Dear design office,

We supply fitting clinics, and we want to add a pair of above-knee prosthetic legs, complete from sockets to shoes, for people who have lost both legs. We expect 300 pairs a year, each with sockets made to the wearer's own casts.

A wearer weighs up to 100 kg and may stand on either leg alone. A step puts 1,200 N on the heel or the ball of the foot. The knee must not fold under weight. It must bend at least 120° for kneeling and low seats, and must not push the shin out while the wearer sits. The foot should give at least 8° each way. Some wearers spend days with nowhere to charge anything.

Clinics must be able to tune how the shin swings, bending and straightening separately. They must also be able to turn the feet out, and to tilt socket and foot at least 6° each way. They stock 30 mm tubes, four-hole plates with M6 screws on a 36 mm square, and pyramid couplings to ISO 24562, so the legs must fit those.

Our reference wearer takes a size 39 laced shoe and needs the knees 535 mm (left) and 510 mm (right) above the floor, within 10 mm. Each knee goes under trousers: at most 75 mm wide and 105 mm deep. The pair may weigh 8.5 kg with liners and shoes. Expect −10 to 60 °C and dusty streets. The legs will be tested to ISO 10328 at level P5.

A pair should cost us no more than 5,000 euros to make. We are a small machining and fitting shop. We cannot laminate carbon fibre, and our heat treatment goes no further than quenching and tempering.

Kind regards,
Head of purchasing

The designer's answer:

**What a step does to the leg**

Three cases size the structure: 1,000 N standing on one leg, 1,200 N on the heel, and 1,200 N on the ball. The last is the worst. With the load 97 mm ahead of the tube's axis, it bends the shin with 1,200 × 0.097 = 116 N m. The P5 test goes up to 4,025 N there.

**1. No motor in the knee**

To lift a wearer from a chair, with the body's centre about 0.2 m behind the knees, each knee would need 500 N × 0.2 m = 100 N m. A motor, gear, battery and controller for that would have to fit 75 × 105 mm, twice in each pair, within 5,000 euros, and run for days uncharged. I leave them out. The hips drive the legs, and springs, air and rubber shape the motion. There are no cables or hoses; air runs through drillings in the cylinder.

**2. A knee that weight holds straight**

A single hinge is safe only while the load passes ahead of it, so it must sit well back. I use four pivots, whose virtual centre can lie outside the knee.
- At the upper pivots the lines of the front and rear links are 20 mm apart. They close by 0.087 mm per mm of height, so they meet 20 / 0.087 = 230 mm higher, 69 mm behind the tube.
- The socket's coupling stands 24 mm ahead of the tube. A load along the leg through it passes 93 mm ahead of that centre and presses the knee on to its stop.
- A real hinge 69 mm back would need 52 + 69 + 10 = 131 mm of depth, against the 105 allowed.

The price is that the knee does not bend with weight on the ball. The wearer must unload it first.

**3. Links, axles and stops for roll-over**

The load on the ball acts 112 mm ahead of the lower rear pivot, and the front links' line passes 22.6 mm from that pivot. The links therefore carry 1,200 × 112 / 22.6 = 5.9 kN between them.
- Two 7 mm links of 7075-T6 share it. Aluminium keeps the knee light.
- The 10 mm axles are 420 stainless, hardened and ground. They run dry in PTFE-lined bushes, whose flanges take the side play of 0.1 mm.
- Two polyurethane pads, 19 × 7.5 mm each, stop the knee straight. They take about 1.4 kN, or 5 MPa.
- At 146° the back of the socket lands on a 24 × 40 mm pad in the chassis.

**4. Swing damped by air**

Oil would give more torque from less room, but it thickens at −10 °C and a leak soils clothes. Swing needs far less torque than standing, so I use air. The cylinder has a 30 mm bore and stands between the front links. Its pivots close from 133.8 to 106.9 mm, a stroke of 27 mm. One needle sets bending and another straightening. Each chamber refills through its own check valve, behind a 10 micron filter against street dust.

**5. A spring that lets go when the wearer sits**

A spring in the cylinder starts the shin forward. A second one, inside the tube, pulls through a lever on the front links. The links turn against the chassis until the shin has bent 47°, then turn back. This spring therefore straightens the knee near full extension and helps it bend beyond 47°. It is set at about 140 N, with a nut reached when the tube is off.

**6. Couplings and tube**

Each leg has a pyramid on a dome of 27 mm radius at knee and ankle, held by four M8 set screws. At the ankle a screw takes 116 N m / 0.032 m = 3.6 kN, so these pieces are steel. Quench-and-temper treatment points to 420 stainless, tempered at 650 °C for toughness.

The 30 × 2 mm tube sees 116,000 / 1,155 = 100 MPa in bending and 7 MPa in compression. 7075-T6 yields near 500 MPa and bears about 160 in fatigue, less what fretting in the clamps takes off, which is still to be worked out. Steel would weigh nearly three times as much. The tubes are cut to 294 and 268 mm, and turning one in its clamp sets the toe-out.

**7. Sockets without carbon**

Black polypropylene sheet is drawn over each cast, to a 7 mm wall. It needs no mould beyond the cast, which suits both the price and one-off shapes. The floor alone would be too soft, so a 6 mm cup is fused inside and makes it 13 mm. Four M6 screws clamp it between the receiver and an aluminium anchor plate. A one-way valve and the liner's seal ring hold the leg on by suction.

**8. A foot that rocks**

A one-piece carbon spring foot is beyond the shop. An ankle block rocks on an axle between two polyurethane bumpers instead, with metal stops at 10° each way.
- The ball load acts 105 mm ahead of the axle and the toe bumper 33 mm ahead. The bumper takes 1,200 × 105 / 33 = 3.8 kN and the axle 2.6 kN.
- The keel is hard maple, 16 mm thick. Over the toe bumper it sees 1,200 × 72 / (55 × 16² / 6) = 37 MPa, against about 100 for the wood. At 4,025 N it comes to 124 MPa, so the keel must become thicker or stronger.
- A rubber wedge softens the heel, and an acetal leaf springs the toes.

**Making 600 legs a year**

- Knee blocks, links, chassis, lever, ankle block and yoke: milled 7075-T6, anodised with the round seats masked. Their pockets have rounded corners for the cutter.
- Cylinder and cap: turned and milled 7075-T6.
- Pyramids, receivers and ankle adapters: turned, milled, tempered, passivated.
- Axles: turned, hardened and ground plain, without grooves.
- Knee cover (PC-ABS) and foot cap (ABS): injection moulded, because the same piece serves left and right. Each draws in one direction.
- Sockets: vacuum formed, trimmed and drilled through their milled cups.
- Pads, bumpers and heel cushion: sawn from profile.
- Keel: milled and varnished. Foam shells are moulded round keel and toe leaf.
- Piston, rod, needles, trunnion and spring seats: turned. Anchor plate and rod's eye: milled. Tubes: sawn. Toe leaf: laser-cut. Springs: coiled.
- Bought: bushes, seals, filters, check valves, screws, liners, suction valves and shoes.

**Assembly and service**

1. Press the bushes and the two extension pads into the knee's pieces, glue in the flexion pad, and bolt on the pyramid.
2. Build the cylinder: valves, filters, spring, piston, cap, then the rod's eye.
3. Lay the lever in the chassis and screw in its pull rod. Join rear link, cylinder and block with their axles, press on the front links and lock the screws.
4. Fit the assist spring from below and wind up its nut.
5. Build the ankle, push its heel bumper in from below, and screw it to the keel. Add heel cushion and foot cap.
6. Bolt anchor plate and receiver to the socket. Fit the valve.
7. Clamp the tube, set toe-out, and align socket and foot.
8. Put on the shoe, tune bending and then straightening, and press on the cover.

The cover pulls off to reach the needles. With the foot cap, the heel cushion and two screws out, the ankle lifts out for new bumpers.

**Check against the brief**

- 100 kg on one leg, 1,200 N steps: to be tested. ISO 10328 P5: not met, for the keel is too weak as drawn and must become thicker or stronger. Before the test, the other pieces must be calculated for P5's ultimate load and 3 million cycles. The pyramid's neck and creep of the socket floor are the points to watch.
- Knee safe under weight: met by geometry for a load along the leg, 93 mm ahead of the virtual centre; heel strike to be tested. There a load square to the sole passes just behind that centre until the heel bumper gives, so bumper and shin tilt must be matched to it.
- Bend of 120°: met, 146°. With the socket tilted fully back, the chassis stops it at an estimated 130°, to be measured in the model before release.
- Shin quiet when sitting: to be tested. The cylinder's spring still pushes after 47°, and the balance should turn soon after 60°.
- Foot gives 8°: the joint allows 10°; the angle reached underfoot is to be tested. The bumpers' hardness is still to be chosen: 8° squeezes the toe's by 4.6 mm.
- Separate swing tuning: met, two needles. In very brisk walking the heel may still rise high with the needle shut; to be tested, with a larger piston if it does.
- Toe-out: met, set at the tube clamp.
- Tilt of 6°: 7° each way from square as drawn; to be checked again once the pyramid and its receivers have the standard's sizes.
- Tube and four-hole plate: met, 30 mm and M6 on a 36 mm square. Pyramid: not met, for the model's sizes are only near those of ISO 24562. Before release, pyramid, socket receiver and ankle adapter must be redrawn to the standard's own sizes and gauged, and the strength of the pyramid's neck worked out afresh.
- Knee heights: met, 533 and 507 mm for 535 and 510, within 10.
- Size 39 shoe: met with the chosen sneaker; the foot is 253 mm long.
- Knee size: met, 67 mm wide and 91 mm deep, for 75 and 105.
- Mass of 8.5 kg: estimated at 7.4 kg, to be weighed. Steel couplings and thick polypropylene are the heavy choices.
- −10 to 60 °C and dust: to be tested. The socket's sheet must be a copolymer, as plain polypropylene turns brittle near 0 °C.
- Runs uncharged: met, nothing draws current.
- 5,000 euros: not costed; every piece must be priced first. Passive knees, sheet sockets and knees common to both sides serve it.

design.py (build123d, millimetres) builds the pieces and their assembly, and ends with product, the parts list, where each made piece names the folder of its shop programs. Its other words: bodies: what moves as one, the first standing still; flexible: thin and springy; show: about six seconds of the product at work; stands: false if it is held, hung or bolted down; mounted: what a wall, door or bench holds; yearly: how many are made in a year; spec: the ratings, loads, sizes and flows of such a product. Part 1 of 3:

FILE: design.py
"""A pair of modular above-knee prosthetic legs: socket, pneumatic four-bar knee, tube, single-axis foot and sneaker.

In each piece X points forward, Y to the wearer's left and Z up. The knee's heights count from the mouth of its tube clamp, the foot's from the floor.
"""
import cmath
import functools
import math

from build123d import *


WEARER, STEP_PEAK = 1000, 1200  # newtons: standing on one leg, and at heel strike and roll-over
LEFT, RIGHT = 1, -1
SIDES = (LEFT, RIGHT)
RISING = (Align.CENTER, Align.CENTER, Align.MIN)
HANGING = (Align.CENTER, Align.CENTER, Align.MAX)

# Screws
PITCH = {3: 0.5, 4: 0.7, 5: 0.8, 6: 1, 8: 1.25, 10: 1.5}
CLEAR = {3.5: 3.9, 5: 5.5, 6: 6.6, 10: 11}
SUNK_HEAD = {6: 13.44}  # ISO 10642
CAP_HEAD = {5: 8.5, 10: 16}  # ISO 4762
BUTTON_HEAD = {3: (5.7, 1.65, 2), 6: (10.5, 3.3, 4)}  # ISO 7380: across, high, key
DRILL_POINT = 140
LEAD_IN = 0.4

# Tube: the 30 mm modular standard, cut to suit each residual limb
TUBE_D, TUBE_WALL = 30, 2
TUBE_LENGTH = {LEFT: 294, RIGHT: 268}
TOE_OUT = 6
CLAMP_BORE = TUBE_D + 0.05
CLAMP_SCREW, CLAMP_SCREW_L, CLAMP_SCREW_X = 5, 16, -19.5
EAR_HALF, EAR_R, EAR_FILLET, SPOT_FACE = 9, 5.5, 3.5, 9.5
SLIT, SLIT_SAW_D, SLIT_SAW_IN = 1.5, 50, 5

# Pyramid and receiver; heights from the centre of the dome's sphere. The modular pair of ISO 24562, near its sizes but not gauged to it
DOME_R, DOME_D, DOME_RIM = 27, 44, 4
DOME_EDGE = math.sqrt(DOME_R**2 - (DOME_D / 2) ** 2)
PYRAMID_BASE = DOME_EDGE - DOME_RIM
PYRAMID_TOP, PYRAMID_AF, PYRAMID_D, PYRAMID_LEAN, PYRAMID_EDGE = 36, 17, 21, 14, 1.5
PYRAMID_NECK, COVE_R = 12.8, 2  # a cove joins head and dome
COVE_Z = math.sqrt((DOME_R + COVE_R) ** 2 - (PYRAMID_NECK / 2 + COVE_R) ** 2)
SPIGOT_D, SPIGOT_L, SPIGOT_PLAY = 20, 6, 0.04
BOLT, BOLT_L, BOLT_GRIP, BOLT_POCKET = 10, 16, 12, 17.5
BOLT_THREAD, BOLT_PILOT = 12.5, 15
DOWEL_D, DOWEL_L, DOWEL_X, DOWEL_HOLE, DOWEL_SLIP = 4, 10, -15, 5.5, 4.1  # pressed into the block, free in the pyramid
RING_D, SEAT_D, RING_TOP = 41, 35, 38
RING_BORE, RING_BORE_R = 26, 6.5  # a square with round corners
RING_MOUTH = math.sqrt(DOME_R**2 - (SEAT_D / 2) ** 2)
SET_SCREW, SET_SCREW_TIP, SET_SCREW_Z = 8, 6.8, 32
SET_SCREW_L = {"Short set screw": 12, "Set screw": 14, "Long set screw": 16}  # the fitter takes the one that ends level with the ring
SET_SCREW_CLEAR = 4.5  # backed off so far, it lets the pyramid tilt all the way and still catches its head
SET_SCREW_X = PYRAMID_AF / 2 - (PYRAMID_TOP - SET_SCREW_Z) * math.tan(math.radians(PYRAMID_LEAN))
ALIGN_RANGE, SHIN_FORWARD, SHIN_OUTWARD = 7, 3.5, 4.5  # each way; as set at the ankle
PLATE_W, PLATE_T, PLATE_R, PLATE_HOLES, PLATE_SCREW, PLATE_SCREW_L = 52, 5, 8, 36, 6, 20  # four-hole standard, M6 on 36 square
SCALLOP_R = 7
SLEEVE_D, SLEEVE_EDGE, TUBE_STOP, STOP_BORE, ADAPTER_TOP = 35, 1.2, 41, 24, 64
ADAPTER_SCREW_Z, ADAPTER_EAR_H, ADAPTER_SAW_Z = 53, 11, 58

# Knee pivots (x, z)
PIVOT_A = (-3, 168)  # block to front links
PIVOT_B = (-23, 168)  # block to rear link and piston rod
PIVOT_C = (-15, 128)  # rear link to chassis
PIVOT_D = (32, 46)  # front links and cylinder to chassis
KNEE_RANGE, SWING = 146, 73  # at pivot A; the shin then stands at 146 and at 60 degrees
OVERBEND = 1  # when the flexion bumper has given so much, the rear link lands flat on the block
AXLE_D, AXLE_PLAY, AXLE_TIGHT, AXLE_EDGE = 10, 0.02, 0.02, 0.3  # it runs in its bushes and is pressed into its seats
AXLE_SEAT = AXLE_D - AXLE_PLAY - AXLE_TIGHT
AXLE_SCREW, AXLE_SCREW_L, AXLE_THREAD, AXLE_SINK = 5, 8, 10, 5.6
WAFER_D, WAFER_H, WAFER_SEAT, WAFER_FREE = 14, 1.5, 14.4, 0.2  # in a fork the head seats on the axle alone, and can't draw the fork shut
BUSH_D, BUSH_L, SHORT_BUSH_L, BUSH_LEAD, BUSH_MOUTH = 12, 8, 6, 0.6, 14  # ISO 3547 in H7 bores; lengths under the flange
FLANGE_D, FLANGE_T, SIDE_PLAY = 18, 1, 0.1

# Rear link: along X from pivot B
REAR_L = math.dist(PIVOT_B, PIVOT_C)
REAR_LEAN = math.degrees(math.atan2(PIVOT_C[0] - PIVOT_B[0], PIVOT_B[1] - PIVOT_C[1]))
REAR_R, REAR_HALF, REAR_GAP = 10, 10.5, 4.3
HAUNCH_HALF, HAUNCH_FROM, HAUNCH_FRONT, HAUNCH_R, HAUNCH_GAP = 16.5, 16.5, 4, 6, 0.5  # its waist is as wide as the heads above and below it allow
BRIDGE_FROM, BRIDGE_TO, BRIDGE_T, BRIDGE_R = 10.5, 33.5, 6, 3.5
FORK_HALF = REAR_HALF + FLANGE_T + SIDE_PLAY

# Upper block; its chin and the two bumpers in it are measured down the rear link and forward of it
BLOCK_HALF, BLOCK_TOP, LOAD_LINE = 19, 188, 24
SHOULDER_D, SHOULDER_H, SHOULDER_EDGE = 48, 6, 1.5
BLOCK_EAR = (-25, 168.5, 13.5)
NOSE_Z, NOSE_FILLET, THROAT = 172, (19, 9), (22, -0.5, 8.5)
CHIN_END, CHIN_CORNERS = 32.5, [(12.2, 1), (17.5, 3.5)]  # forward, radius
STOP_GAP, RIDGE = (0.7, 1.2), 2  # from link to metal, at the ridge and at the chin's end; the chin lands before the piston rod reaches the axle at C
BACKSTOP = (9, 25)  # from and to how far along the rear link the fork's floor is flat to its back
BUMPER_L, BUMPER_W, BUMPER_R, BUMPER_T, BUMPER_PRELOAD, BUMPER_TIGHT = 19, 7.5, 3.3, 6, 0.1, 0.2  # 95 Shore A
BUMPER_ALONG, BUMPER_Y = 21, 7.5  # one before each cheek of the rear link

# Front links: outline of corners (x, z, radius; hollow ones negative)
LINK_INNER, LINK_T = BLOCK_HALF + FLANGE_T + SIDE_PLAY, 7
LINK_OUTER = LINK_INNER + LINK_T
LINK_FOOT = (34.5, 28.5)  # its lower end, and the lip round it, curve about this point
LINK_OUTLINE, LINK_BEVEL = [(*PIVOT_A, 10), (-22, 135, -25), (103, 116, 100), (19.5, 26, 4), (*LINK_FOOT, 6.5), (*PIVOT_D, 9)], 1.5
LINK_POCKET, LINK_POCKET_DEEP = [(13, 112, 5.5), (23.5, 72, 6.5)], 4  # in the inner face
PEGS, PEG_Y, PEG_HOLE, PEG_TIGHT, PEG_L = (58, 124), 23.2, 3, 0.1, 6  # the cover's pegs are pressed into its front edge at these heights

# Chassis
COLLAR_D, COLLAR_H, CLAMP_DEPTH, CLAMP_Z = 38, 20, 32, 7
BACK, HEAD_R, HEAD_HALF, LUG_R = -19.5, 12, 25, 9.5
WAIST_HALF, WAIST_R, NECK_Z, NECK_R = 19.5, 10.5, 108, 0.5
STRUT_FOOT, STRUT_FILLET, STRUT_SWEEP = 9.5, 6.5, (99, 118, -100)
TOE_ROOT, TOE_HEEL, TOE_TOP = 10, 25, 49
LUG_DROP, LUG_NOTCH = 2.5, 27  # the lugs are deeper under their bushes; the assist lever's bar swings in the notch below
LUG_GAP, BAY_HALF, BAY_R = 10.5, 18, 5.5
BAYS = [(24, 124.5, 19, LUG_GAP), (35.5, 124.5, 6, LUG_GAP), (57, 124.5, -9, BAY_HALF), (57, 121, -13.5, 16), (35.5, 121, -15.5, 10)]  # from z, to z, floor x, half width
BUFFER_L, BUFFER_W, BUFFER_R, BUFFER_T, BUFFER_Z = 24, 40, 8, 5, 99.5  # 95 Shore A; the back of the socket lands on it at full bend
BUFFER_SEAT, BACK_TOP = 2, 113.5

# Extension assist: a lever between the front links lifts a rod against a spring inside the tube. It pulls hardest near straight,
# and passes centre at 47 degrees, so that a sitter's knee stays bent
LIP_R, LIP_HALF, LIP_TOP, LIP_GAP, LIP_COVE = 8.7, 26, 29.7, 0.2, 3.2  # its bar is the round lip under the cover's hem, and wraps the ends of both links
LEVER_PRONG, PRONG_DEEP, PRONG_PLAY = [(22, 29, 3), (*LINK_FOOT, 4)], 4, 0.05  # each end lies in a pocket of a front link
LEVER_BACK, LEVER_FILLET = 33.5, 3.5  # the bar's back, between prong and arm
ARM_HALF, ARM_UNDER, ARM_OVER, ARM_CLEAR, ARM_SLOT = 7.5, (14, 25, 13), (14, 39.5, 7), 0.8, 5  # the hollow under it and its back, as (x, z, radius)
TRUNNION, TRUNNION_D, TRUNNION_PLAY, TRUNNION_EYE = (0, 45), 8, 0.04, 7
TRUNNION_BUSH_D, TRUNNION_BUSH_L = 10, 5  # ISO 3547
PULL_D, PULL_L, PULL_THREADS, PULL_HOLE = 4, 88, (11, 24), 6  # the lower thread ends before the spring can go solid
PULL_WASHER, PULL_NUT = (4.3, 9, 0.8), (7, 3.2, 5)  # ISO 7089; ISO 10511: across flats, hexagon's height, whole height
CUP_D, CUP_T, CUP_SPIGOT, CUP_L, CUP_BORE, CUP_SEAT, CUP_PLAY = 21, 3, 14.4, 13, 4.8, 1, 0.2  # the spring's two seats
ASSIST_D, ASSIST_WIRE, ASSIST_COILS, ASSIST_FREE, ASSIST_L = 20, 2.5, 9, 68, 51  # 140 N as set; the nut gives 80 to 210

# Knee cover, drawn from its mould toward +X. Rows: z, front x, half width of the triangular facet, angle of the crease beside it, radius of the cheek, half width
COVER_WALL, COVER_DRAFT, COVER_ROUND = 2.5, 1.5, 1.2
COVER_ROWS = [(20, 44.7, 28, 38, 3, 30), (31, 46.2, 25.2, 38, 4.5, 30.1), (46, 48.3, 21.2, 38, 7, 30.6), (62, 50, 16.8, 37, 11.5, 31.6), (80, 51.4, 11.8, 34.5, 17, 32.7), (95, 52.1, 7.6, 30.5, 21, 33.3),
              (112, 52.2, 2.9, 23, 25, 33.3), (130, 51.2, 0.6, 13, 26.5, 32.1), (148, 50, 0.5, 4, 26.3, 29.8), (165, 49, 0.5, 0, 25.3, 27.4), (185, 48, 0.5, 0, 23.7, 24.8)]
COVER_TOP, COVER_HEM = [(-5, 182.2), (55, 180.1)], [(21.5, 24), (55, 34.5)]
COVER_EDGE = [(-5, 179.2), (3, 176.8), (7.6, 169.5), (12.3, 152), (16.3, 134), (20, 110), (22, 80), (22.2, 50), COVER_HEM[0]]
RIB_T, RIB_DRAFT, RIB_GAP, RIB_INNER = 1.2, 0.6, 0.05, LINK_INNER + 0.4  # the ribs seat on the links' front edges and carry a kneeling wearer
ROOT_R = 0.7  # where ribs and skirts of mouldings meet their wall
RIBS = {PEGS[0]: None, 90: None, PEGS[1]: 42, 146: 37, 158: 36, 168: 36}  # z: the x at which the rib crosses from link to link, if it does

# Swing cylinder: along Z from pivot D. Bending squeezes the air under the piston, straightening the air over it;
# each chamber blows out past its own needle and fills through its own check valve, both behind one filter
DAMPER_L = math.dist(PIVOT_D, PIVOT_B)
DAMPER_LEAN = math.degrees(math.atan2(PIVOT_D[0] - PIVOT_B[0], PIVOT_B[1] - PIVOT_D[1]))
BARREL_D, BORE, BORE_FLOOR, BORE_LEAD, BARREL_TOP = 35, 30, 15.5, 1.8, 75
TAPER_D, TAPER_TOP = 32.6, 26  # the barrel narrows toward its foot, to pass the cover
FOOT_R, FOOT_HALF, FOOT_TOP = 9, 10.2, 10.7
VALVE_FACE, VALVE_Y, VALVE_Z, VALVE_FACE_TOP = 12, 5, 10.5, 14.2
BASE_VALVES, CAP_VALVES = (VALVE_FACE, VALVE_Y, VALVE_Z), (VALVE_FACE, 6.2, 4.3)  # half across the flats, out to each side, height
CHECK_D, CHECK_L, CHECK_BALL, CHECK_SEAT, CHECK_TIGHT, CHECK_PILOT = 5.5, 7.3, 2.5, 2, 0.025, (5.2, 7.8)
FILTER_L, FILTER_W, FILTER_T, FILTER_TIGHT = 17, 6, 2, 0.2  # it covers inlet and outlet, so that each stroke blows off what the one before drew on to it
PLENUM_W, PLENUM_DEEP = 4.6, 0.5
CHECK_SUNK = FILTER_T + PLENUM_DEEP
PASSAGE_D, PORT_D = 1.5, 2
PORT_DEEP, SEAT_DEEP = 12, 13.2  # under the front flat
ADJUSTER, ADJUSTER_PITCH, ADJUSTER_THREAD, ADJUSTER_PILOT, ADJUSTER_BORE = 5, 0.5, 6.6, 7.4, 3.7
ADJUSTER_HEAD, ADJUSTER_LAND, ADJUSTER_STEM, ADJUSTER_L, ADJUSTER_SUNK = 5, 9.8, 10.9, 14.1, 1.05
ADJUSTER_GROOVE, ADJUSTER_SLOT = (7.6, 1.4, 2.1), (1, 1)  # from, width, root diameter; width, depth
STEM_D, TIP_D = 1.8, 0.9
ADJUSTER_LIFT = SEAT_DEEP - ADJUSTER_SUNK - ADJUSTER_STEM - (ADJUSTER_L - ADJUSTER_STEM) * (STEM_D - PASSAGE_D) / (STEM_D - TIP_D)
ADJUSTER_RANGE = (round(-360 * ADJUSTER_LIFT / ADJUSTER_PITCH), round(360 * ADJUSTER_SUNK / ADJUSTER_PITCH))  # from its seat to the keeper washer
KEEPER, KEEPER_L, KEEPER_THREAD, KEEPER_PILOT, KEEPER_ASIDE = 3, 5, 5.3, 6.4, 5  # ISO 7380
KEEPER_WASHER = (3.2, 7, 0.5)  # ISO 7089
CAP_THREAD, CAP_PITCH, CAP_L, CAP_HEAD_H, CAP_LIP, BARREL_THREAD, THREAD_RELIEF = 32, 1, 8, 8, 0.7, 7.5, 1.5
CAP_D, CAP_EDGE, CAP_LAND_D, CAP_GROOVE = 34.4, 2.5, 32.2, (1.3, 1.6, 30.4)  # the groove: from, width, root diameter
SEAL_BORE, SEAL_DEEP, SEAL_MOUTH, SEAL_LEAD = 32.3, 3.1, 33.1, 1.2  # the mouth is wider than the ring that enters it
GLAND_D, GLAND_DEEP, GLAND_BUSH_L, ROD_HOLE = 8, 7.8, 6, 6.2
WIPER_D, WIPER_T, WIPER_LIP, WIPER_BOSS_D, WIPER_TOP = 10, 2, 5.6, 12, 9.6
PISTON_D, PISTON_H, PISTON_TOP, GUIDE_D, GUIDE_L = 29.6, 8.7, 66, 24.8, 14.3
PISTON_GROOVE, BAND_GROOVE, BAND_T = (2, 2.6, 26.5), (5.4, 2.5, 27), 1.48  # from, width, root diameter: for the seal, and for the PTFE band on which the piston runs
CUSHION_D, CUSHION_DEEP = 20, 5  # the air left in this hollow keeps the upper chamber under its rating
ROD_D, ROD_THREAD, ROD_END, ROD_EDGE, ROD_RELIEF = 5.98, 5, 8.5, 0.15, (1.5, 3.9, 0.5)  # the relief: width, root diameter, radius
EYE_R, EYE_T, EYE_W, EYE_L, EYE_FILLET = 8.5, 8, 10, 16, 3.5
ROD_FOOT = PISTON_TOP - CUSHION_DEEP
ROD_L = DAMPER_L - EYE_L - ROD_FOOT
SPRING_D, SPRING_WIRE, SPRING_COILS, SPRING_FREE = 28.6, 1.7, 4, 70
SPRING_L = PISTON_TOP - PISTON_H - BORE_FLOOR

# Foot
INSOLE, KEEL_Z, KEEL_T = 9, 16, 16
KEEL_HEEL, KEEL_NOSE, KEEL_CORNER, KEEL_EDGE = -49, 100, 14, 2  # hard maple, with its grain along the foot; it ends at the ball
KEEL_PLAN = [(KEEL_HEEL + 16, -10, 16), (KEEL_NOSE - KEEL_CORNER, -15, KEEL_CORNER), (KEEL_NOSE - KEEL_CORNER, 15, KEEL_CORNER), (KEEL_HEEL + 16, 10, 16)]
KEEL_BEVEL, KEEL_TAPER = (-13, 10), (48, 7)  # where the underside starts to rise toward the heel, and the top to fall toward the nose; by how much
CUSHION_BACK, CUSHION_W, CUSHION_TIGHT = -57, 34, 0.3  # the wedge under the heel, 40 Shore A; it pulls out of the sole, to be changed for a softer or harder one
LEAF_T, LEAF_PLAN = 2, [(58, -16, 6), (116, 0, 20), (58, 16, 6)]  # the leaf that springs the toes; it is screwed under the keel's nose
LEAF_SCREWS, LEAF_SCREW, LEAF_SCREW_L, LEAF_PILOT = [(60, -10), (60, 10)], 3.5, 12, 2.5
YOKE_Z = KEEL_Z + KEEL_T
ANKLE, ANKLE_RANGE, ANKLE_TOP, HUB_R = (-8, 48), 10, 76, 9.5
ANKLE_HALF, ANKLE_GAP, WING_Z, WING_T, WING_FILLET = 17, 9, 60, 3, 4.2
STOP_FROM, STOP_TO, NOTCH_X = 11.8, 19.5, 21.5  # from the axle: the flat of each stop, and the notch above it
YOKE_PLAN = [(-32, -10, 15), (6.5, -10, 15), (31.5, -11, 8), (31.5, 11, 8), (6.5, 10, 15), (-32, 10, 15)]
YOKE_HALF, YOKE_DECK, YOKE_FLOOR, YOKE_CHANNEL, CHANNEL_R = HEAD_HALF, 45, 37.5, 12, 3.5
YOKE_GAP = ANKLE_HALF + FLANGE_T + SIDE_PLAY
TOE, HEEL = 1, -1
PADS = {TOE: (33, 22, 32, 0.3), HEEL: (29, 14, 22, 0.9)}
PAD_R, PAD_TIGHT = 5, 0.1  # the heel bumper stands on the keel, in a window of the yoke, and pushes out downward once that is unscrewed
TOE_POCKET = 4  # the toe bumper stands in the yoke, which takes its thrust and the axle's pull; it levers out with the block tipped back
KEEL_SCREW, KEEL_WASHER, SOLE_HOLE = 6, (6.4, 18, 1.6), 19  # ISO 7380 on ISO 7093
KEEL_SCREWS = [ANKLE[0] + way * 17 for way in PADS]
KEEL_SCREW_L = {"Long keel screw": 25, "Keel screw": 20}  # front, rear
WASHER_SEATS = [(x, 0, z) for x, z in zip(KEEL_SCREWS, (18, 23))]  # the front one is shallow, for the keel bends hard there
WELL_PLAY, WELL_DRAFT = 1, 0.6
FOOT_DECK, DECK_T, DECK_LAP, DECK_HEEL, DECK_HOLE = 80, 1.5, 3.5, (-41, 0, 21), (62, 48)
SKIRT_H, SKIRT_OUT, SKIRT_DRAFT = 6, 1.7, 1  # it plugs into the foam well
# Left foot: rows (z, heel, toe, half width at heel and at ball); the sneaker's upper is lasted over them
FOOT_MID, FOOT_FULL, FOOT_SKEW = 27, (1.7, 1.2), -0.05
FOOT_ROWS = [(INSOLE, -71, 138, 26, 32), (14, -75.5, 155, 29.5, 36.5), (20, -78, 166, 31.3, 39.3), (FOOT_MID, -79, 174, 32, 41), (37, -78.3, 172, 31.7, 40.4), (44, -77, 163, 31.3, 39.3), (50, -75.5, 144, 31.2, 38),
             (55.5, -74, 115, 31.1, 37), (66, -70.5, 89, 31, 35.5), (FOOT_DECK, -66, 63, 31, 32.5), (94, -58, 47, 29, 29.5), (112, -46, 37, 24, 26)]
SHOE_WALL, QUARTER_T = 2.5, 0.8
SOLE_OUT, SOLE_ROUND, SOLE_LIP = 6, 7, 3.5  # the cup sole: how far it stands out of the last, and the radii of its lower and upper edge
SOLE_SIDE = [(-90, 4.5, 0), (-52, 150, 150), (95, 230, 230), (186, 17, 0), (186, 35, 0), (95, 272, -250), (-90, 27, 0)]
COLLAR_LINE = [(-90, 71), (-68, 70), (-52, 64), (-30, 60), (-8, 67), (8, 82), (18, 99), (32, 109)]
QUARTER_LINE = [(114, 18), (107, 34), (80, 45), (45, 58), (12, 70), (-10, 80)]
COLLAR_R, COLLAR_END = 3.4, 2  # the padded roll round the collar, and the x at which it ends
HEEL_PATCH = [(-52, 70), (-57, 56), (-67, 47), (-90, 43)]
EYESTAY, EYESTAY_BACK = [(2, 75.5), (45, 60), (80, 47), (102, 39.5), (110, 41), (111, 49)], [(80, 61), (45, 74.5), (10, 88)]
TONGUE_X = 60
EYELETS, EYELET_FIRST, EYELET_STEP, EYELET_D = 7, (15, 78), (14.4, -5.3), 4
LACE_W, LACE_T, LACE_D, LOOP_R, INSTEP = 7.5, 2.4, 3.6, 10, 32
LACE_TAIL = [(2, 1, 1), (12, 4, 3), (25, 12, 4), (38, 22, 2)]  # from the knot: down the instep, aside, and off it

# Sockets: black polypropylene sheet, drawn by vacuum over the cast of each limb. Rows (height, half depth, half width, shift toward the other leg)
SOCKET_WALL, SOCKET_BOSS_D = 7, 70
SOCKET_FULL, SOCKET_FLEXION = 2.1, 4  # the thigh leans back from the knee, as a socket is set on the bench
SOCKET_BOWL = [(0, SOCKET_BOSS_D / 2, SOCKET_BOSS_D / 2), (6, 42, 44), (13, 47.5, 51), (22, 51.7, 56), (32, 53.8, 58.5)]
SOCKET_ROWS = {LEFT: [(55, 57.5, 61.5, 0), (80, 61, 64, 0), (135, 68, 68.5, 0), (205, 76.5, 75, 1), (290, 87, 83, 3)],
               RIGHT: [(55, 57.5, 61.5, 0), (90, 61.5, 63.5, 0), (140, 67.5, 67, 0), (225, 77.5, 75, 1), (312, 88, 83, 3)]}
BRIM_LOW, BRIM_HIGH, BRIM_RISE, BRIM_R = 73, 16, (-55, 80), 1.5  # below the last row, at groin and hip; from and to how far outward it rises
# What keys the socket to thigh and pelvis: way round from the front toward the outside, spread each way, how far it stands out, from and to how far under the brim
SHAPING = [(90, 60, -3, 190, 20),  # flat along the femur
           (270, 50, -4, 130, 10),  # flat against the other thigh
           (310, 30, 4, 70, 10),  # channel for the adductor tendon
           (215, 65, -5, 130, 30), (215, 65, 14, 36, -4),  # the shelf that carries the ischium
           (0, 0, 6, 20, -14)]  # flare all round
SOCKET_CUP_T = 6  # a polypropylene cup is fused into the end, where the floor overhangs the receiver
ANCHOR_D, ANCHOR_T, ANCHOR_FOOT, ANCHOR_RIM = 83, 6, 74, 1.5  # its cone backs the bowl
POST_D, POST_L, POST_PLAY = 9.2, 8, 0.3  # its posts locate it in the floor and end short of the receiver
POST_SEAL, POST_GLAND = (9, 1.5), (POST_D + 4, 1.15)  # the O-ring round each post; its groove's diameter and depth
ANCHOR_Z = SOCKET_WALL + SOCKET_CUP_T
SOCKET_FLOOR = ANCHOR_Z + ANCHOR_T
VENT_Z, VENT_TURN, VENT_OUT, VENT_DIP = 50, 240, 61.5, 8  # the valve stands on the wearer's right, somewhat toward the back, square to the wall
VENT_D, VENT_L, VENT_THREAD, VENT_FLANGE = 14, SOCKET_WALL, (10, 1), (18, 3)
LINER_T, LINER_END, LINER_PROUD, LINER_SEAL = 3, 9, 8, (88, 10, 1)  # its seal ring: height, width, squeeze
LINER_GAP = 0.5  # the air under the ring passes along it to the valve

STRIDE = {LEFT: ((40, 0, 0), -10, 0, 0), RIGHT: ((-28, -410, 27.4), -6, -22, 4.5)}


# ---------------------------------------------------------------- shapes that many pieces share
def waterline(z, back, front, rear_half, front_half, shift, full, skew):
    """A closed outline at height z. full: how square its back and front ends are, 2 for round. skew: how far the front end lies aside."""
    a, points = (front - back) / 2, []
    for k in range(24):
        u = math.cos(k * math.tau / 24)
        half = (rear_half + front_half) / 2 + (front_half - rear_half) * u * (1.3 - 0.5 * u * u) * 0.7
        power = max(2, full[u > 0] * a / half)
        points.append(Vector(back + a * (1 + u), shift + skew * a * max(u, 0) ** 3 + math.copysign(half * math.sqrt(1 - abs(u) ** power), 11.5 - k), z))
    return Wire([Edge.make_spline(points, periodic=True, parameters=list(range(25)))])


def even(rows, count):
    """Rows at even steps, on curves that pass through the given ones and never overshoot them."""
    steps = [math.hypot(b[0] - a[0], max(abs(v - u) for u, v in zip(a[1:], b[1:]))) for a, b in zip(rows, rows[1:])]
    rates = [[(v - u) / h for u, v in zip(a, b)] for a, b, h in zip(rows, rows[1:], steps)]
    slopes = [rates[0], *([2 * p * q / (p + q) if p * q > 0 else 0 for p, q in zip(a, b)] for a, b in zip(rates, rates[1:])), rates[-1]]
    for i in range(count):
        s, k = i * sum(steps) / (count - 1), 0
        while k < len(steps) - 1 and s > steps[k]:
            s, k = s - steps[k], k + 1
        t, h = s / steps[k], steps[k]
        yield [(1 + 2 * t) * (1 - t) ** 2 * a + t * (1 - t) ** 2 * h * p + t * t * (3 - 2 * t) * b + t * t * (t - 1) * h * q for a, b, p, q in zip(rows[k], rows[k + 1], slopes[k], slopes[k + 1])]


def lofted(rows, count, full, skew=0.0):
    """A smooth solid through rows (z, back, front, rear half width, front half width, shift)."""
    return Solid.make_loft([waterline(*row, full, skew) for row in even(rows, count)])


def smooth(value, start, end):
    """Goes from 0 to 1 between start and end, without a corner."""
    t = min(max((value - start) / (end - start), 0), 1)
    return t * t * (3 - 2 * t)


def wider(corners, by):
    """The corners of an outline that lies so much further out."""
    return [(x, y, r + by) for x, y, r in corners]


def belt(corners):
    """The face inside a line that runs anticlockwise round circles (x, y, radius): 0 is a sharp corner, a negative radius a hollow one."""
    ways = [math.atan2(b[1] - a[1], b[0] - a[0]) - math.acos((a[2] - b[2]) / math.dist(a[:2], b[:2])) for a, b in zip(corners, [*corners[1:], corners[0]])]
    on = lambda c, way: (c[0] + c[2] * math.cos(way), c[1] + c[2] * math.sin(way))
    edges = []
    for k, c in enumerate(corners):
        sweep = math.copysign(((ways[k] - ways[k - 1]) * math.copysign(1, c[2])) % math.tau, c[2])
        if c[2]:
            edges.append(Edge.make_three_point_arc(on(c, ways[k - 1]), on(c, ways[k - 1] + sweep / 2), on(c, ways[k])))
        edges.append(Edge.make_line(on(c, ways[k]), on(corners[(k + 1) % len(corners)], ways[k])))
    return Face(Wire(edges))


def side_view(corners):
    """An outline of (x, z, radius) in the middle plane."""
    return Plane.XZ * belt(corners)


def polygon(points):
    return Face(Wire.make_polygon(points))


def turned(points):
    """The half section (radius, z) of a round piece."""
    return Plane.XZ * polygon(points)


def groove(root, z, width, r=0):
    """The half section of a groove that rises from z, with corners of radius r."""
    return side_view([(root / 2 + r, z + r, r), (root, z, 0), (root, z + width, 0), (root / 2 + r, z + width - r, r)])


def across(pivot, y, side=LEFT):
    """A place on a pivot's axis, y out from the middle, with Z pointing out to that side."""
    return Pos(pivot[0], side * y, pivot[1]) * Rot(-90 * side, 0, 0)


def on_link(along, ahead):
    """A point (x, z) measured from pivot B down the rear link and forward of it, with the knee straight."""
    lean = math.radians(REAR_LEAN)
    return PIVOT_B[0] + along * math.sin(lean) + ahead * math.cos(lean), PIVOT_B[1] - along * math.cos(lean) + ahead * math.sin(lean)


def bent(angle):
    """The chassis' place, seen from the block, with the knee bent so far at pivot A."""
    a, b, c, d = (complex(*pivot) for pivot in (PIVOT_A, PIVOT_B, PIVOT_C, PIVOT_D))
    front = a + (d - a) * cmath.rect(1, -math.radians(angle))
    span, way = cmath.polar(front - b)
    rear = b + cmath.rect(REAR_L, way - math.acos((REAR_L**2 + span**2 - abs(c - d) ** 2) / (2 * REAR_L * span)))
    return Pos(front.real, 0, front.imag) * Rot(0, math.degrees(cmath.phase((c - d) / (rear - front))), 0) * Pos(-d.real, 0, -d.imag)


def point(d):
    """The height of a drill's point."""
    return d / 2 / math.tan(math.radians(DRILL_POINT / 2))


def blind_hole(d, deep, pilot, pilot_deep, mouth=0.0):
    """The room of a tapped or reamed hole that goes down from z = 0 over its pilot, with a chamfer of that diameter at the mouth."""
    top = [(mouth / 2, 0), (d / 2, (d - mouth) / 2)] if mouth else [(d / 2, 0)]
    return Solid.revolve(turned([(0, 0), *top, (d / 2, -deep), (pilot / 2, -deep), (pilot / 2, -pilot_deep), (0, -pilot_deep - point(pilot))]), 360, Axis.Z)


def countersink(d, mouth):
    """The room of a 90 degree countersink below z = 0, on a hole of diameter d."""
    return Solid.make_cone(d / 4, mouth / 2, mouth / 2 - d / 4, Plane.XY.offset(d / 4 - mouth / 2))


def drilled_hole(d, deep):
    """The room of a drilled hole that goes down from z = 0, with its point."""
    return Solid.revolve(turned([(0, 0), (d / 2, 0), (d / 2, -deep), (0, -deep - point(d))]), 360, Axis.Z)


def pyramid_seat():
    """The room below z = 0 for a pyramid's spigot, dowel and bolt."""
    r, deep = SPIGOT_D / 2, SPIGOT_L + 0.3
    bore = turned([(0, 0), (r + LEAD_IN, 0), (r, -LEAD_IN), (r, -deep), (CLEAR[BOLT] / 2, -deep), (CLEAR[BOLT] / 2, -BOLT_GRIP),
                   (BOLT_POCKET / 2, -BOLT_GRIP), (BOLT_POCKET / 2, -BOLT_GRIP - 6), (0, -BOLT_GRIP - 6)])
    dowel = blind_hole(DOWEL_D, DOWEL_HOLE, DOWEL_D - 0.1, DOWEL_HOLE + 0.7, DOWEL_D + 2 * LEAD_IN)
    return [Solid.revolve(bore, 360, Axis.Z), Pos(DOWEL_X, 0, 0) * dowel]


def clamp_cuts(z, saw_z):
    """The room of a tube clamp's slit, spot face, clearance hole and thread. The screw lies at height z; the saw's centre at saw_z."""
    screw = (CLAMP_SCREW_X, z)
    return [across((-TUBE_D / 2 - SLIT_SAW_D / 2 + SLIT_SAW_IN, saw_z), -SLIT / 2) * Solid.make_cylinder(SLIT_SAW_D / 2, SLIT),
            across(screw, EAR_HALF) * Solid.make_cylinder(SPOT_FACE / 2, TUBE_D),
            across(screw, 0) * Solid.make_cylinder(CLEAR[CLAMP_SCREW] / 2, TUBE_D),
            across(screw, 0, RIGHT) * Solid.make_cylinder(CLAMP_SCREW / 2, TUBE_D)]


def set_screw_places():
    """The tips of a receiver's four set screws, Z outward: front, left, back, right."""
    return [Rot(0, 0, 90 * k) * Pos(SET_SCREW_X, 0, SET_SCREW_Z) * Rot(0, 90 + PYRAMID_LEAN, 0) for k in range(4)]


# ---------------------------------------------------------------- socket
VENT_PLACE = Rot(0, 0, VENT_TURN) * Pos(VENT_OUT, 0, VENT_Z) * Rot(0, 90 + VENT_DIP, 0)
SOCKET_PLACE = Pos(LOAD_LINE, 0, BLOCK_TOP - PYRAMID_BASE + RING_TOP + PLATE_T)
BUFFER_PLACE = Pos(BACK + BUFFER_SEAT, 0, BUFFER_Z) * Rot(0, -90, 0)
PLATE_SPOTS = [(x * PLATE_HOLES / 2, y * PLATE_HOLES / 2) for x in (1, -1) for y in (1, -1)]


def brim(side, outward):
    """The height of the brim: low at the groin and high over the hip."""
    return SOCKET_ROWS[side][-1][0] - BRIM_LOW + (BRIM_LOW - BRIM_HIGH) * smooth(outward, *BRIM_RISE)


def girth(side, z, deep, half, back, shift):
    """Points round the outside of the socket at height z."""
    points = []
    for way in range(0, 360, 10):
        ahead, out = math.cos(math.radians(way)), side * math.sin(math.radians(way))
        radius = (abs(ahead / deep) ** SOCKET_FULL + abs(out / half) ** SOCKET_FULL) ** (-1 / SOCKET_FULL)
        under = brim(side, radius * out - shift) - z
        for at, spread, proud, start, end in SHAPING:
            radius += proud * smooth(under, start, end) * (smooth(abs((side * way - at + 180) % 360 - 180), spread, 0) if spread else 1)
        points.append(Vector(radius * ahead - back, side * (radius * out - shift), z))
    return points


@functools.cache
def limb(side, wall=0.0):
    """The outer shape of a socket, or that shape less an even wall: the cast over which it is formed."""
    lean, bowl = math.tan(math.radians(SOCKET_FLEXION)), SOCKET_BOWL[-1][0]
    rows = [*((*row, 0, 0) for row in SOCKET_BOWL), *((z, deep, half, (z - bowl) * lean, shift) for z, deep, half, shift in SOCKET_ROWS[side])]
    girths, sections = [girth(side, *row) for row in even(rows, 40)], []
    for below, points, above in zip([girths[0], *girths], girths, [*girths[1:], girths[-1]]):
        ways = [(above[n] - below[n]).cross(points[(n + 1) % len(points)] - points[n - 1]).normalized() for n in range(len(points))]
        if points is below:  # the floor's wall meets the bowl's in a mitre
            ways = [Vector(way.X / (1 + way.Z), way.Y / (1 + way.Z), 1) for way in ways]
        if points is above:
            ways = [Vector(way.X, way.Y) / (1 - way.Z**2) for way in ways]
        sections.append(Wire([Edge.make_spline([p + way * wall for p, way in zip(points, ways)], periodic=True, parameters=list(range(len(points) + 1)))]))
    return Solid.make_loft(sections)


def above_brim(side, proud=0.0):
    """What is trimmed off."""
    top = SOCKET_ROWS[side][-1][0]
    line = [(-150, side * y, brim(side, y) + proud) for y in range(-130, 131, 26)]
    corners = [line[-1], (*line[-1][:2], top + 20), (*line[0][:2], top + 20), line[0]]
    return Solid.extrude(Face(Wire([Edge.make_spline([Vector(p) for p in line]), *(Edge.make_line(a, b) for a, b in zip(corners, corners[1:]))])), (300, 0, 0))


def make_socket(side):
    with BuildPart() as socket:
        add(limb(side))
        add(above_brim(side), mode=Mode.SUBTRACT)
        add(limb(side, SOCKET_WALL), mode=Mode.SUBTRACT)
        fillet([e for e in socket.edges() if e.bounding_box().min.Z > 2 * VENT_Z and e.length > 4 * SOCKET_WALL], BRIM_R)
        fillet(socket.faces().sort_by(Axis.Z)[0].edges(), SOCKET_WALL)  # the sheet rounds over the edge of the cast
        with Locations(*PLATE_SPOTS):
            Cylinder((POST_D + POST_PLAY) / 2, SOCKET_FLOOR, align=RISING, mode=Mode.SUBTRACT)
        with Locations(VENT_PLACE):
            Cylinder(VENT_D / 2, 2 * SOCKET_WALL, align=HANGING, mode=Mode.SUBTRACT)
    return socket.part


def make_socket_left():
    return make_socket(LEFT)


def make_socket_right():
    return make_socket(RIGHT)


def make_socket_cup():
    """It lies heated on the end of the cast, and the hot sheet fuses to all of its underside. Both sockets have the same bowl."""
    with BuildPart() as cup:
        add(limb(LEFT, SOCKET_WALL))
        split(bisect_by=Plane.XY.offset(ANCHOR_Z), keep=Keep.BOTTOM)
        with Locations(*PLATE_SPOTS):
            Cylinder((POST_D + POST_PLAY) / 2, SOCKET_FLOOR, align=RISING, mode=Mode.SUBTRACT)
    return cup.part


def make_liner(side):
    """Its ring seals on the socket's wall above the valve, and the vacuum under it holds the leg on."""
    height, width, squeeze = LINER_SEAL
    with BuildPart() as liner:
        add(limb(side, SOCKET_WALL + LINER_GAP).split(Plane.XY.offset(SOCKET_FLOOR)))
        with BuildPart():
            add(limb(side, SOCKET_WALL - squeeze))
            with Locations((0, 0, height)):
                Box(200, 200, width, mode=Mode.INTERSECT)
        add(above_brim(side, LINER_PROUD), mode=Mode.SUBTRACT)
        add(limb(side, SOCKET_WALL + LINER_GAP + LINER_T).split(Plane.XY.offset(SOCKET_FLOOR + LINER_END)), mode=Mode.SUBTRACT)
    return liner.part


# ---------------------------------------------------------------- knee cover
def cover_section(inset, z, front, facet, crease, r, half):
    """Across the cover at height z: the facet, a crease at each side of it, the round cheeks, and the sides with their draft."""
    turn, back = math.radians(crease), -20 - inset
    x = front - (r + (half - r - facet) * math.sin(turn)) / math.cos(turn)
    left = [(front - inset, facet - inset * math.tan(turn / 2), 0), (x, half - r, r - inset), (back, half - inset + (x - back) * math.tan(math.radians(COVER_DRAFT)), 0)]
    return Pos(0, 0, z) * belt([*((x, -y, r) for x, y, r in left[::-1]), *left]).outer_wire()


def edge_plane(line):
    """The plane through a line of two points (x, z), facing up."""
    (x0, z0), (x1, z1) = line
    return Plane((x0, 0, z0), z_dir=(z0 - z1, 0, x1 - x0))


def cover_body(inset):
    """The cover as a solid between its top and its hem, set in by that much."""
    with BuildPart() as body:
        add(Solid.make_loft([cover_section(inset, *row) for row in even(COVER_ROWS, 19)]))
        split(bisect_by=edge_plane(COVER_TOP), keep=Keep.BOTTOM)
        if not inset:
            fillet([e for e in body.faces().sort_by(Axis.Z)[-1].edges() if e.bounding_box().max.X > 0], COVER_ROUND)
        split(bisect_by=edge_plane(COVER_HEM))
    return body.part


def link_front(z):
    """The x of the front links' front edge at that height."""
    return (side_view(LINK_OUTLINE) & Edge.make_line((-50, 0, z), (50, 0, z))).bounding_box().max.X


def cover_room():
    """The inside of the cover, less its ribs and pegs."""
    lean, reach = math.tan(math.radians(RIB_DRAFT)), 50
    with BuildPart() as ribs:
        for z, crossing in RIBS.items():
            x = link_front(z) - 1
            with BuildPart():
                extrude(side_view([(x, z + RIB_T / 2, 0), (x, z - RIB_T / 2, 0), (x + reach, z - RIB_T / 2 - reach * lean, 0), (x + reach, z + RIB_T / 2 + reach * lean, 0)]), reach, both=True)
                end = (crossing or x + 2 * reach) - BAY_R
                half = RIB_INNER - BAY_R
                extrude(belt([(end, -half, BAY_R), (end, half, BAY_R), (x - 1, RIB_INNER + (end - x) * lean, 0), (x - 1, -RIB_INNER - (end - x) * lean, 0)]), 2 * z, dir=(0, 0, 1), mode=Mode.SUBTRACT)
        extrude(side_view(wider(LINK_OUTLINE, RIB_GAP)), reach, both=True, mode=Mode.SUBTRACT)
        r = (PEG_HOLE + PEG_TIGHT) / 2
        peg = Solid.revolve(turned([(0, -PEG_L), (r - LEAD_IN, -PEG_L), (r, 2 * LEAD_IN - PEG_L), (r, 1), (r + reach * lean, reach - 2), (0, reach - 2)]), 360, Axis.Z)
        add([Pos(link_front(z), side * PEG_Y, z) * Rot(0, 90, 0) * peg for z in PEGS for side in SIDES])
    with BuildPart() as room:
        add(cover_body(COVER_WALL))
        add(ribs.part, mode=Mode.SUBTRACT)
        flanks = [face for face in room.faces().filter_by(GeomType.PLANE) if abs(face.normal_at().Z) > 0.99 and PEGS[0] + RIB_T < face.center().Z < max(RIBS) + RIB_T]
        fillet([edge for face in flanks for edge in face.edges().filter_by(GeomType.BSPLINE)], ROOT_R)
    return room.part


def behind_cover():
    """All that lies behind the cover's curved back edge."""
    (top, _), (hem, _) = COVER_EDGE[0], COVER_EDGE[-1]
    return side_prism(COVER_EDGE, [(hem, -50), (-80, -50), (-80, 250), (top, 250)])


def make_knee_cover():
    with BuildPart() as cover:
        add(cover_body(0))
        add(cover_room(), mode=Mode.SUBTRACT)
        add(behind_cover(), mode=Mode.SUBTRACT)
    return cover.part


# ---------------------------------------------------------------- foot shell and sneaker
def last(grown=0.0):
    """The foot's shape, or that shape with layers of leather on it."""
    rows = [(z + grown * (1 if z > FOOT_MID else -0.5 * (z < FOOT_MID)), heel - grown, toe + grown, rear + grown, ball + grown, 0) for z, heel, toe, rear, ball in FOOT_ROWS]
    return lofted(rows, 24, FOOT_FULL, FOOT_SKEW)


def foot_body():
    with BuildPart() as foot:
        add(last())
        split(bisect_by=Plane.XY.offset(FOOT_DECK), keep=Keep.BOTTOM)
    return foot.part


def foot_well():
    """The room for the ankle joint, with draft."""
    with BuildPart() as well:
        with BuildSketch(Plane.XY.offset(YOKE_Z)):
            add(belt(wider(YOKE_PLAN, WELL_PLAY)))
        extrude(amount=FOOT_DECK - YOKE_Z + 2, taper=-WELL_DRAFT)
    return well.part


def cushion_outline():
    """The heel cushion from the side, as points (x, z)."""
    x, rise = KEEL_BEVEL
    return [(CUSHION_BACK, INSOLE), (x, INSOLE), (x, KEEL_Z), (KEEL_HEEL, KEEL_Z + rise), (CUSHION_BACK, KEEL_Z + rise)]


def make_heel_cushion():
    with BuildPart() as cushion:
        extrude(Plane.XZ * polygon(cushion_outline()), CUSHION_W / 2, both=True)
    return cushion.part


def sole_holes():
    """The cushion's pocket, over which the rear keel screw lies, and the way to the front one."""
    (back, _), (front, _), *top = cushion_outline()
    with BuildPart() as pocket:
        with BuildSketch(Plane.XY.offset(INSOLE - 2)):
            with Locations(((back + front) / 2, 0)):
                Rectangle(front - back - CUSHION_TIGHT, CUSHION_W - CUSHION_TIGHT)
        extrude(amount=YOKE_Z, taper=WELL_DRAFT)
        extrude(Plane.XZ * polygon([(back, 0), (front, 0), *top]), CUSHION_W, both=True, mode=Mode.INTERSECT)
    return [pocket.part, Solid.make_cone(SOLE_HOLE / 2 + 0.8, SOLE_HOLE / 2 + 0.5, KEEL_Z - INSOLE + 2, Plane((max(KEEL_SCREWS), 0, INSOLE - 2)))]


def foot_core():
    """Keel and toe leaf, as they stand in the foam's mould."""
    with BuildPart() as core:
        add(keel_blank())
        extrude(Pos(0, 0, KEEL_Z) * belt(LEAF_PLAN), LEAF_T, dir=(0, 0, -1))
    return core.part


@functools.cache
def make_foot_shell_left():
    with BuildPart() as shell:
        add(foot_body())
        add([foot_core(), foot_well(), *sole_holes()], mode=Mode.SUBTRACT)
    return shell.part


def make_foot_shell_right():
    with BuildPart() as shell:
        add(mirror(make_foot_shell_left(), Plane.XZ, mode=Mode.PRIVATE))
    return shell.part


def side_prism(line, corners):
    """A prism across a whole piece: a smooth line of (x, z), closed by straight ones."""
    ends = [line[-1], *corners, line[0]]
    outline = Face(Wire([Edge.make_spline([Vector(p) for p in line]), *(Edge.make_line(a, b) for a, b in zip(ends, ends[1:]))]))
    return Solid.extrude(Plane.XZ.offset(70) * outline, (0, 140, 0))


def panel(thick, line, corners):
    """A layer of leather on the upper, within an outline seen from the side."""
    with BuildPart() as layer:
        add(last(SHOE_WALL + thick))
        add(side_prism(line, corners), mode=Mode.INTERSECT)
    return layer.part


def cord(points, wide=LACE_D, thick=LACE_D, flat_way=(1, 0, 0)):
    """A length of lace or padding; a flat one is wide in that direction."""
    path = Edge.make_spline(points)
    start = Plane(path @ 0, x_dir=(path % 0).cross(Vector(flat_way)).cross(path % 0), z_dir=path % 0)
    return Solid.sweep(Face(Wire([Edge.make_ellipse(wide / 2, thick / 2, start)])), Wire([path]))


def cup_sole():
    _, heel, toe, rear, ball = next(row for row in FOOT_ROWS if row[0] == FOOT_MID)
    with BuildPart() as sole:
        extrude(Face(waterline(0, heel - SOLE_OUT, toe + SOLE_OUT, rear + SOLE_OUT, ball + SOLE_OUT, 0, FOOT_FULL, FOOT_SKEW)), 40, both=True)
        extrude(side_view(SOLE_SIDE), 60, both=True, mode=Mode.INTERSECT)
        for upper, radius in ((False, SOLE_ROUND), (True, SOLE_LIP)):
            rim = sole.faces().filter_by(GeomType.EXTRUSION).edges()
            fillet([e for face in sole.faces() if face.normal_at().Z * (1 if upper else -1) > 0.9 for e in face.edges() if e in rim], radius)
    return sole.part


def collar_roll():
    """The padding along the collar's edge, from one eyestay round the heel to the other."""
    lining, line = last(SHOE_WALL - 0.5), Edge.make_spline([Vector(x, 0, z) for x, z in COLLAR_LINE])
    heel = lining.find_intersection_points(Axis((-100, 0, COLLAR_LINE[1][1]), (1, 0, 0)))[0][0]
    steps = [spot for spot in line.positions([k / 20 for k in range(21)]) if heel.X + 1 < spot.X < COLLAR_END]
    left, right = ([lining.find_intersection_points(Axis(spot + (0, side * 100, 0), (0, -side, 0)))[0][0] for spot in steps] for side in SIDES)
    return cord([*left[::-1], heel, *right], 2 * COLLAR_R, 2 * COLLAR_R, (0, 1, 0))

@functools.cache
def make_sneaker_left():
    upper = last(SHOE_WALL)
    rows = [(EYELET_FIRST[0] + k * EYELET_STEP[0], EYELET_FIRST[1] + k * EYELET_STEP[1]) for k in range(EYELETS)]
    eyelets = [[upper.find_intersection_points(Axis((x, side * 100, z), (0, -side, 0)))[0] for side in SIDES] for x, z in rows]
    instep, down = (Vector(way).rotate(Axis.Y, INSTEP) for way in ((0, 0, 1), (1, 0, 0)))
    skin = lambda spot: upper.find_intersection_points(Axis(spot + instep * 100, -instep))[0]
    with BuildPart() as shoe:
        add(upper)
        add(panel(QUARTER_T, QUARTER_LINE, [(-90, QUARTER_LINE[-1][1]), (-90, QUARTER_LINE[0][1])]))
        add(panel(1.5 * QUARTER_T, EYESTAY, EYESTAY_BACK))
        add(panel(2 * QUARTER_T, HEEL_PATCH, [(-90, HEEL_PATCH[0][1])]))
        add(cup_sole())
        add(side_prism(COLLAR_LINE, [(TONGUE_X, COLLAR_LINE[-1][1]), (TONGUE_X, 140), (COLLAR_LINE[0][0], 140)]), mode=Mode.SUBTRACT)
        add(collar_roll())
        add(last(), mode=Mode.SUBTRACT)
        add([Solid.make_cylinder(EYELET_D / 2, 4 * SHOE_WALL, Plane(spot - out * 2 * SHOE_WALL, z_dir=out)) for pair in eyelets for spot, out in pair], mode=Mode.SUBTRACT)
        spans = [[skin((left + right) / 2 + (left - right) * k) for k in (-0.45, -0.36, -0.2, 0, 0.2, 0.36, 0.45)] for (left, _), (right, _) in eyelets[1:]]
        knot = spans[0][3][0] + instep * LACE_T
        loops = [Pos(knot) * Rot(0, INSTEP, 0) * Rot(0, 0, -25 * side) * Pos(0, side * (LOOP_R + 2.5), 2) * Rot(0, 0, -90 * side) * Solid.make_torus(LOOP_R, LACE_D / 2) for side in SIDES]
        loops += [Pos(knot) * Rot(0, INSTEP, 0) * cord([Vector(x, side * y, z) for x, y, z in LACE_TAIL], flat_way=(0, 0, 1)) for side in SIDES]
        add([cord([spot + out * (0.7 if 0 < k < 6 else 0.3) for k, (spot, out) in enumerate(span)], LACE_W, LACE_T, down) for span in spans])
        add([Pos(knot) * Rot(0, INSTEP, 0) * Solid.make_sphere(1.3 * LACE_D), *loops])
    return shoe.part


def make_sneaker_right():
    with BuildPart() as shoe:
        add(mirror(make_sneaker_left(), Plane.XZ, mode=Mode.PRIVATE))
    return shoe.part


def keel_outline():
    """From the side, as points (x, z): bevelled over the heel cushion, flat under the ankle, and tapered toward the nose."""
    (bevel, rise), (taper, fall) = KEEL_BEVEL, KEEL_TAPER
    return [(KEEL_HEEL, KEEL_Z + rise), (bevel, KEEL_Z), (KEEL_NOSE, KEEL_Z), (KEEL_NOSE, YOKE_Z - fall), (taper, YOKE_Z), (KEEL_HEEL, YOKE_Z)]


def keel_blank():
    """The keel of a single-axis foot, without its screw holes."""
    with BuildPart() as keel:
        with BuildSketch(Plane.XY.offset(KEEL_Z)):
            add(belt(KEEL_PLAN))
        extrude(amount=KEEL_T)
        chamfer(keel.faces().sort_by(Axis.Z)[0].edges(), KEEL_EDGE)
        extrude(Plane.XZ * polygon(keel_outline()), 40, both=True, mode=Mode.INTERSECT)
    return keel.part


# ---------------------------------------------------------------- adapters and tube
def pyramid_head():
    """The turned head, from the edge of its top down to the cove."""
    r = PYRAMID_D / 2
    return [(r - PYRAMID_EDGE / 2, PYRAMID_TOP), (r, PYRAMID_TOP - PYRAMID_EDGE), (r, COVE_Z + COVE_R)]


def flank(z):
    """How far a flank of the pyramid lies from its axis at that height."""
    return PYRAMID_AF / 2 - (PYRAMID_TOP - z) * math.tan(math.radians(PYRAMID_LEAN))


def make_pyramid():
    """420 stainless, tempered at 650 C for toughness, above its brittle range, and passivated."""
    r, bottom, cove = SPIGOT_D / 2 - SPIGOT_PLAY / 2, PYRAMID_BASE - SPIGOT_L, PYRAMID_NECK / 2 + COVE_R
    root = tuple(v * DOME_R / (DOME_R + COVE_R) for v in (cove, COVE_Z))
    with BuildPart() as pyramid:
        with BuildSketch(Plane.XZ):
            with BuildLine():
                Polyline((cove, COVE_Z + COVE_R), *pyramid_head()[::-1], (0, PYRAMID_TOP), (0, bottom), (r - LEAD_IN, bottom), (r, bottom + LEAD_IN), (r, PYRAMID_BASE),
                         (DOME_D / 2, PYRAMID_BASE), (DOME_D / 2, DOME_EDGE))
                RadiusArc((DOME_D / 2, DOME_EDGE), root, -DOME_R)
                ThreePointArc(root, (PYRAMID_NECK / 2, COVE_Z), (cove, COVE_Z + COVE_R))
            make_face()
        revolve(axis=Axis.Z)
        wedge = turned([(flank(COVE_Z), COVE_Z), (PYRAMID_D, COVE_Z), (PYRAMID_D, PYRAMID_TOP), (flank(PYRAMID_TOP), PYRAMID_TOP)])
        for k in range(4):
            extrude(Rot(0, 0, 90 * k) * wedge, PYRAMID_D, both=True, mode=Mode.SUBTRACT)
        add([Pos(0, 0, bottom) * Rot(180, 0, 0) * blind_hole(BOLT, BOLT_THREAD, BOLT - PITCH[BOLT], BOLT_PILOT),
             Pos(DOWEL_X, 0, PYRAMID_BASE) * Rot(180, 0, 0) * drilled_hole(DOWEL_SLIP, DOWEL_HOLE)], mode=Mode.SUBTRACT)
    return pyramid.part


def receiver_room():
    """The opening in which the pyramid tilts."""
    with BuildSketch() as room:
        RectangleRounded(RING_BORE, RING_BORE, RING_BORE_R)
    return room.sketch


def receiver_cuts(top):
    """The room for dome and pyramid, up to that height, and the threads of the four set screws."""
    with BuildPart() as room:
        with BuildSketch(Plane.XZ):
            with BuildLine():
                Polyline((0, DOME_R), (0, RING_MOUTH), (SEAT_D / 2, RING_MOUTH))
                RadiusArc((SEAT_D / 2, RING_MOUTH), (0, DOME_R), -DOME_R)
            make_face()
        revolve(axis=Axis.Z)
        extrude(Pos(0, 0, RING_MOUTH) * receiver_room(), top - RING_MOUTH)
    return [room.part, *(at * Solid.make_cylinder(SET_SCREW / 2, RING_D / 2) for at in set_screw_places())]


def make_socket_receiver():
    r, top = RING_D / 2, RING_TOP + PLATE_T
    with BuildPart() as receiver:
        revolve(turned([(0, RING_MOUTH), (r - 1, RING_MOUTH), (r, RING_MOUTH + 1), (r, RING_TOP), (0, RING_TOP)]), Axis.Z)
        with Locations(*((x, y, RING_TOP) for x, y in PLATE_SPOTS)):
            Cylinder(SCALLOP_R, RING_TOP, align=HANGING, mode=Mode.SUBTRACT)
        with BuildSketch(Plane.XY.offset(RING_TOP)):
            RectangleRounded(PLATE_W, PLATE_W, PLATE_R)
            with Locations(*PLATE_SPOTS):
                Circle(CLEAR[PLATE_SCREW] / 2, mode=Mode.SUBTRACT)
        extrude(amount=PLATE_T)
        add([Pos(x, y, RING_TOP) * Rot(180, 0, 0) * countersink(CLEAR[PLATE_SCREW], SUNK_HEAD[PLATE_SCREW]) for x, y in PLATE_SPOTS], mode=Mode.SUBTRACT)
        add(receiver_cuts(top), mode=Mode.SUBTRACT)
    return receiver.part


def anchor_profile():
    """From the edge of its underside up the cone to its top."""
    r = ANCHOR_D / 2
    return [(ANCHOR_FOOT / 2, ANCHOR_Z), (r, SOCKET_FLOOR - ANCHOR_RIM), (r, SOCKET_FLOOR - LEAD_IN), (r - LEAD_IN, SOCKET_FLOOR)]


def make_anchor_plate():
    """Four screws clamp the socket's floor between it and the receiver. A ring round each post and the locker in the threads keep the vacuum."""
    gland, deep = POST_GLAND
    with BuildPart() as plate:
        revolve(turned([(0, ANCHOR_Z), *anchor_profile(), (0, SOCKET_FLOOR)]), Axis.Z)
        with Locations(*((x, y, ANCHOR_Z + deep) for x, y in PLATE_SPOTS)):
            Cylinder(gland / 2, deep, align=HANGING, mode=Mode.SUBTRACT)
            Cylinder(POST_D / 2, POST_L + deep, align=HANGING)
        chamfer(plate.edges().group_by(Axis.Z)[0], AXLE_EDGE)
        with Locations(*PLATE_SPOTS):
            Cylinder(PLATE_SCREW / 2, SOCKET_FLOOR, align=RISING, mode=Mode.SUBTRACT)
    return plate.part


def clamp_plan(d):
    """A tube clamp from above: a ring of that diameter with its ear behind."""
    with BuildSketch() as plan:
        Circle(d / 2)
        Rectangle(EAR_R - CLAMP_SCREW_X, 2 * EAR_HALF, align=(Align.MAX, Align.CENTER))
        fillet([v for v in plan.vertices() if abs(abs(v.Y) - EAR_HALF) < 0.01 and v.X > CLAMP_SCREW_X], EAR_FILLET)
    return plan.sketch


def make_ankle_adapter():
    r, sleeve, ear_z = RING_D / 2, SLEEVE_D / 2, ADAPTER_SCREW_Z - ADAPTER_EAR_H / 2
    with BuildPart() as adapter:
        revolve(turned([(0, RING_MOUTH), (r - 1, RING_MOUTH), (r, RING_MOUTH + 1), (r, RING_TOP), (sleeve, RING_TOP + 2 * (r - sleeve)),
                        (sleeve, ADAPTER_TOP - SLEEVE_EDGE), (sleeve - SLEEVE_EDGE, ADAPTER_TOP), (0, ADAPTER_TOP)]), Axis.Z)
        extrude(Pos(0, 0, ear_z) * clamp_plan(SLEEVE_D), ADAPTER_EAR_H)
        add(receiver_cuts(RING_TOP), mode=Mode.SUBTRACT)
        Cylinder(STOP_BORE / 2, ADAPTER_TOP, align=RISING, mode=Mode.SUBTRACT)
        add(Pos(0, 0, ADAPTER_TOP) * tube_seat(ADAPTER_TOP - TUBE_STOP), mode=Mode.SUBTRACT)
        add(clamp_cuts(ADAPTER_SCREW_Z, ADAPTER_SAW_Z), mode=Mode.SUBTRACT)
    return adapter.part


def tube_seat(deep):
    r = CLAMP_BORE / 2
    return Solid.revolve(turned([(0, 0), (r + LEAD_IN, 0), (r, -LEAD_IN), (r, -deep), (0, -deep)]), 360, Axis.Z)


def make_tube(side):
    with BuildPart() as tube:
        Cylinder(TUBE_D / 2, TUBE_LENGTH[side], align=RISING)
        Cylinder(TUBE_D / 2 - TUBE_WALL, TUBE_LENGTH[side], align=RISING, mode=Mode.SUBTRACT)
    return tube.part


def make_tube_left():
    return make_tube(LEFT)


def make_tube_right():
    return make_tube(RIGHT)


# ---------------------------------------------------------------- knee
REAR_PLACE = Pos(PIVOT_B[0], 0, PIVOT_B[1]) * Rot(0, 90 - REAR_LEAN, 0)
BUMPER_PLACES = [REAR_PLACE * Pos(BUMPER_ALONG, side * BUMPER_Y, REAR_R - BUMPER_PRELOAD) for side in SIDES]


def bush_seat(pivot, half):
    """The room of a bore for two flanged bushes, through a piece of that half width."""
    return [across(pivot, -half) * Solid.make_cylinder(BUSH_D / 2, 2 * half), *(across(pivot, half, side) * countersink(BUSH_D, BUSH_MOUTH) for side in SIDES)]


def axle_seat(pivot, half, free=WAFER_FREE):
    """The room of an axle through a fork of that half width, and of its two screw heads."""
    return [across(pivot, -half) * Solid.make_cylinder(AXLE_SEAT / 2, 2 * half),
            *(across(pivot, half - WAFER_H - free, side) * Solid.make_cylinder(WAFER_SEAT / 2, 2 * WAFER_H) for side in SIDES)]


def fork_seat(pivot, half):
    """An axle's seat with a lead-in at each mouth."""
    return [*axle_seat(pivot, half), *(across(pivot, half - WAFER_H - WAFER_FREE, side) * countersink(AXLE_SEAT, AXLE_SEAT + 2 * AXLE_EDGE) for side in SIDES)]


def block_outline():
    front = LOAD_LINE + SHOULDER_D / 2
    deck = BLOCK_TOP - SHOULDER_H
    chin = [(*on_link(CHIN_END - r, ahead), r) for ahead, r in CHIN_CORNERS]
    return [BLOCK_EAR, (*on_link(*THROAT[:2]), -THROAT[2]), *chin, (NOSE_FILLET[0], NOSE_Z - NOSE_FILLET[1], -NOSE_FILLET[1]), (front, NOSE_Z, 0), (front, deck, 0)]
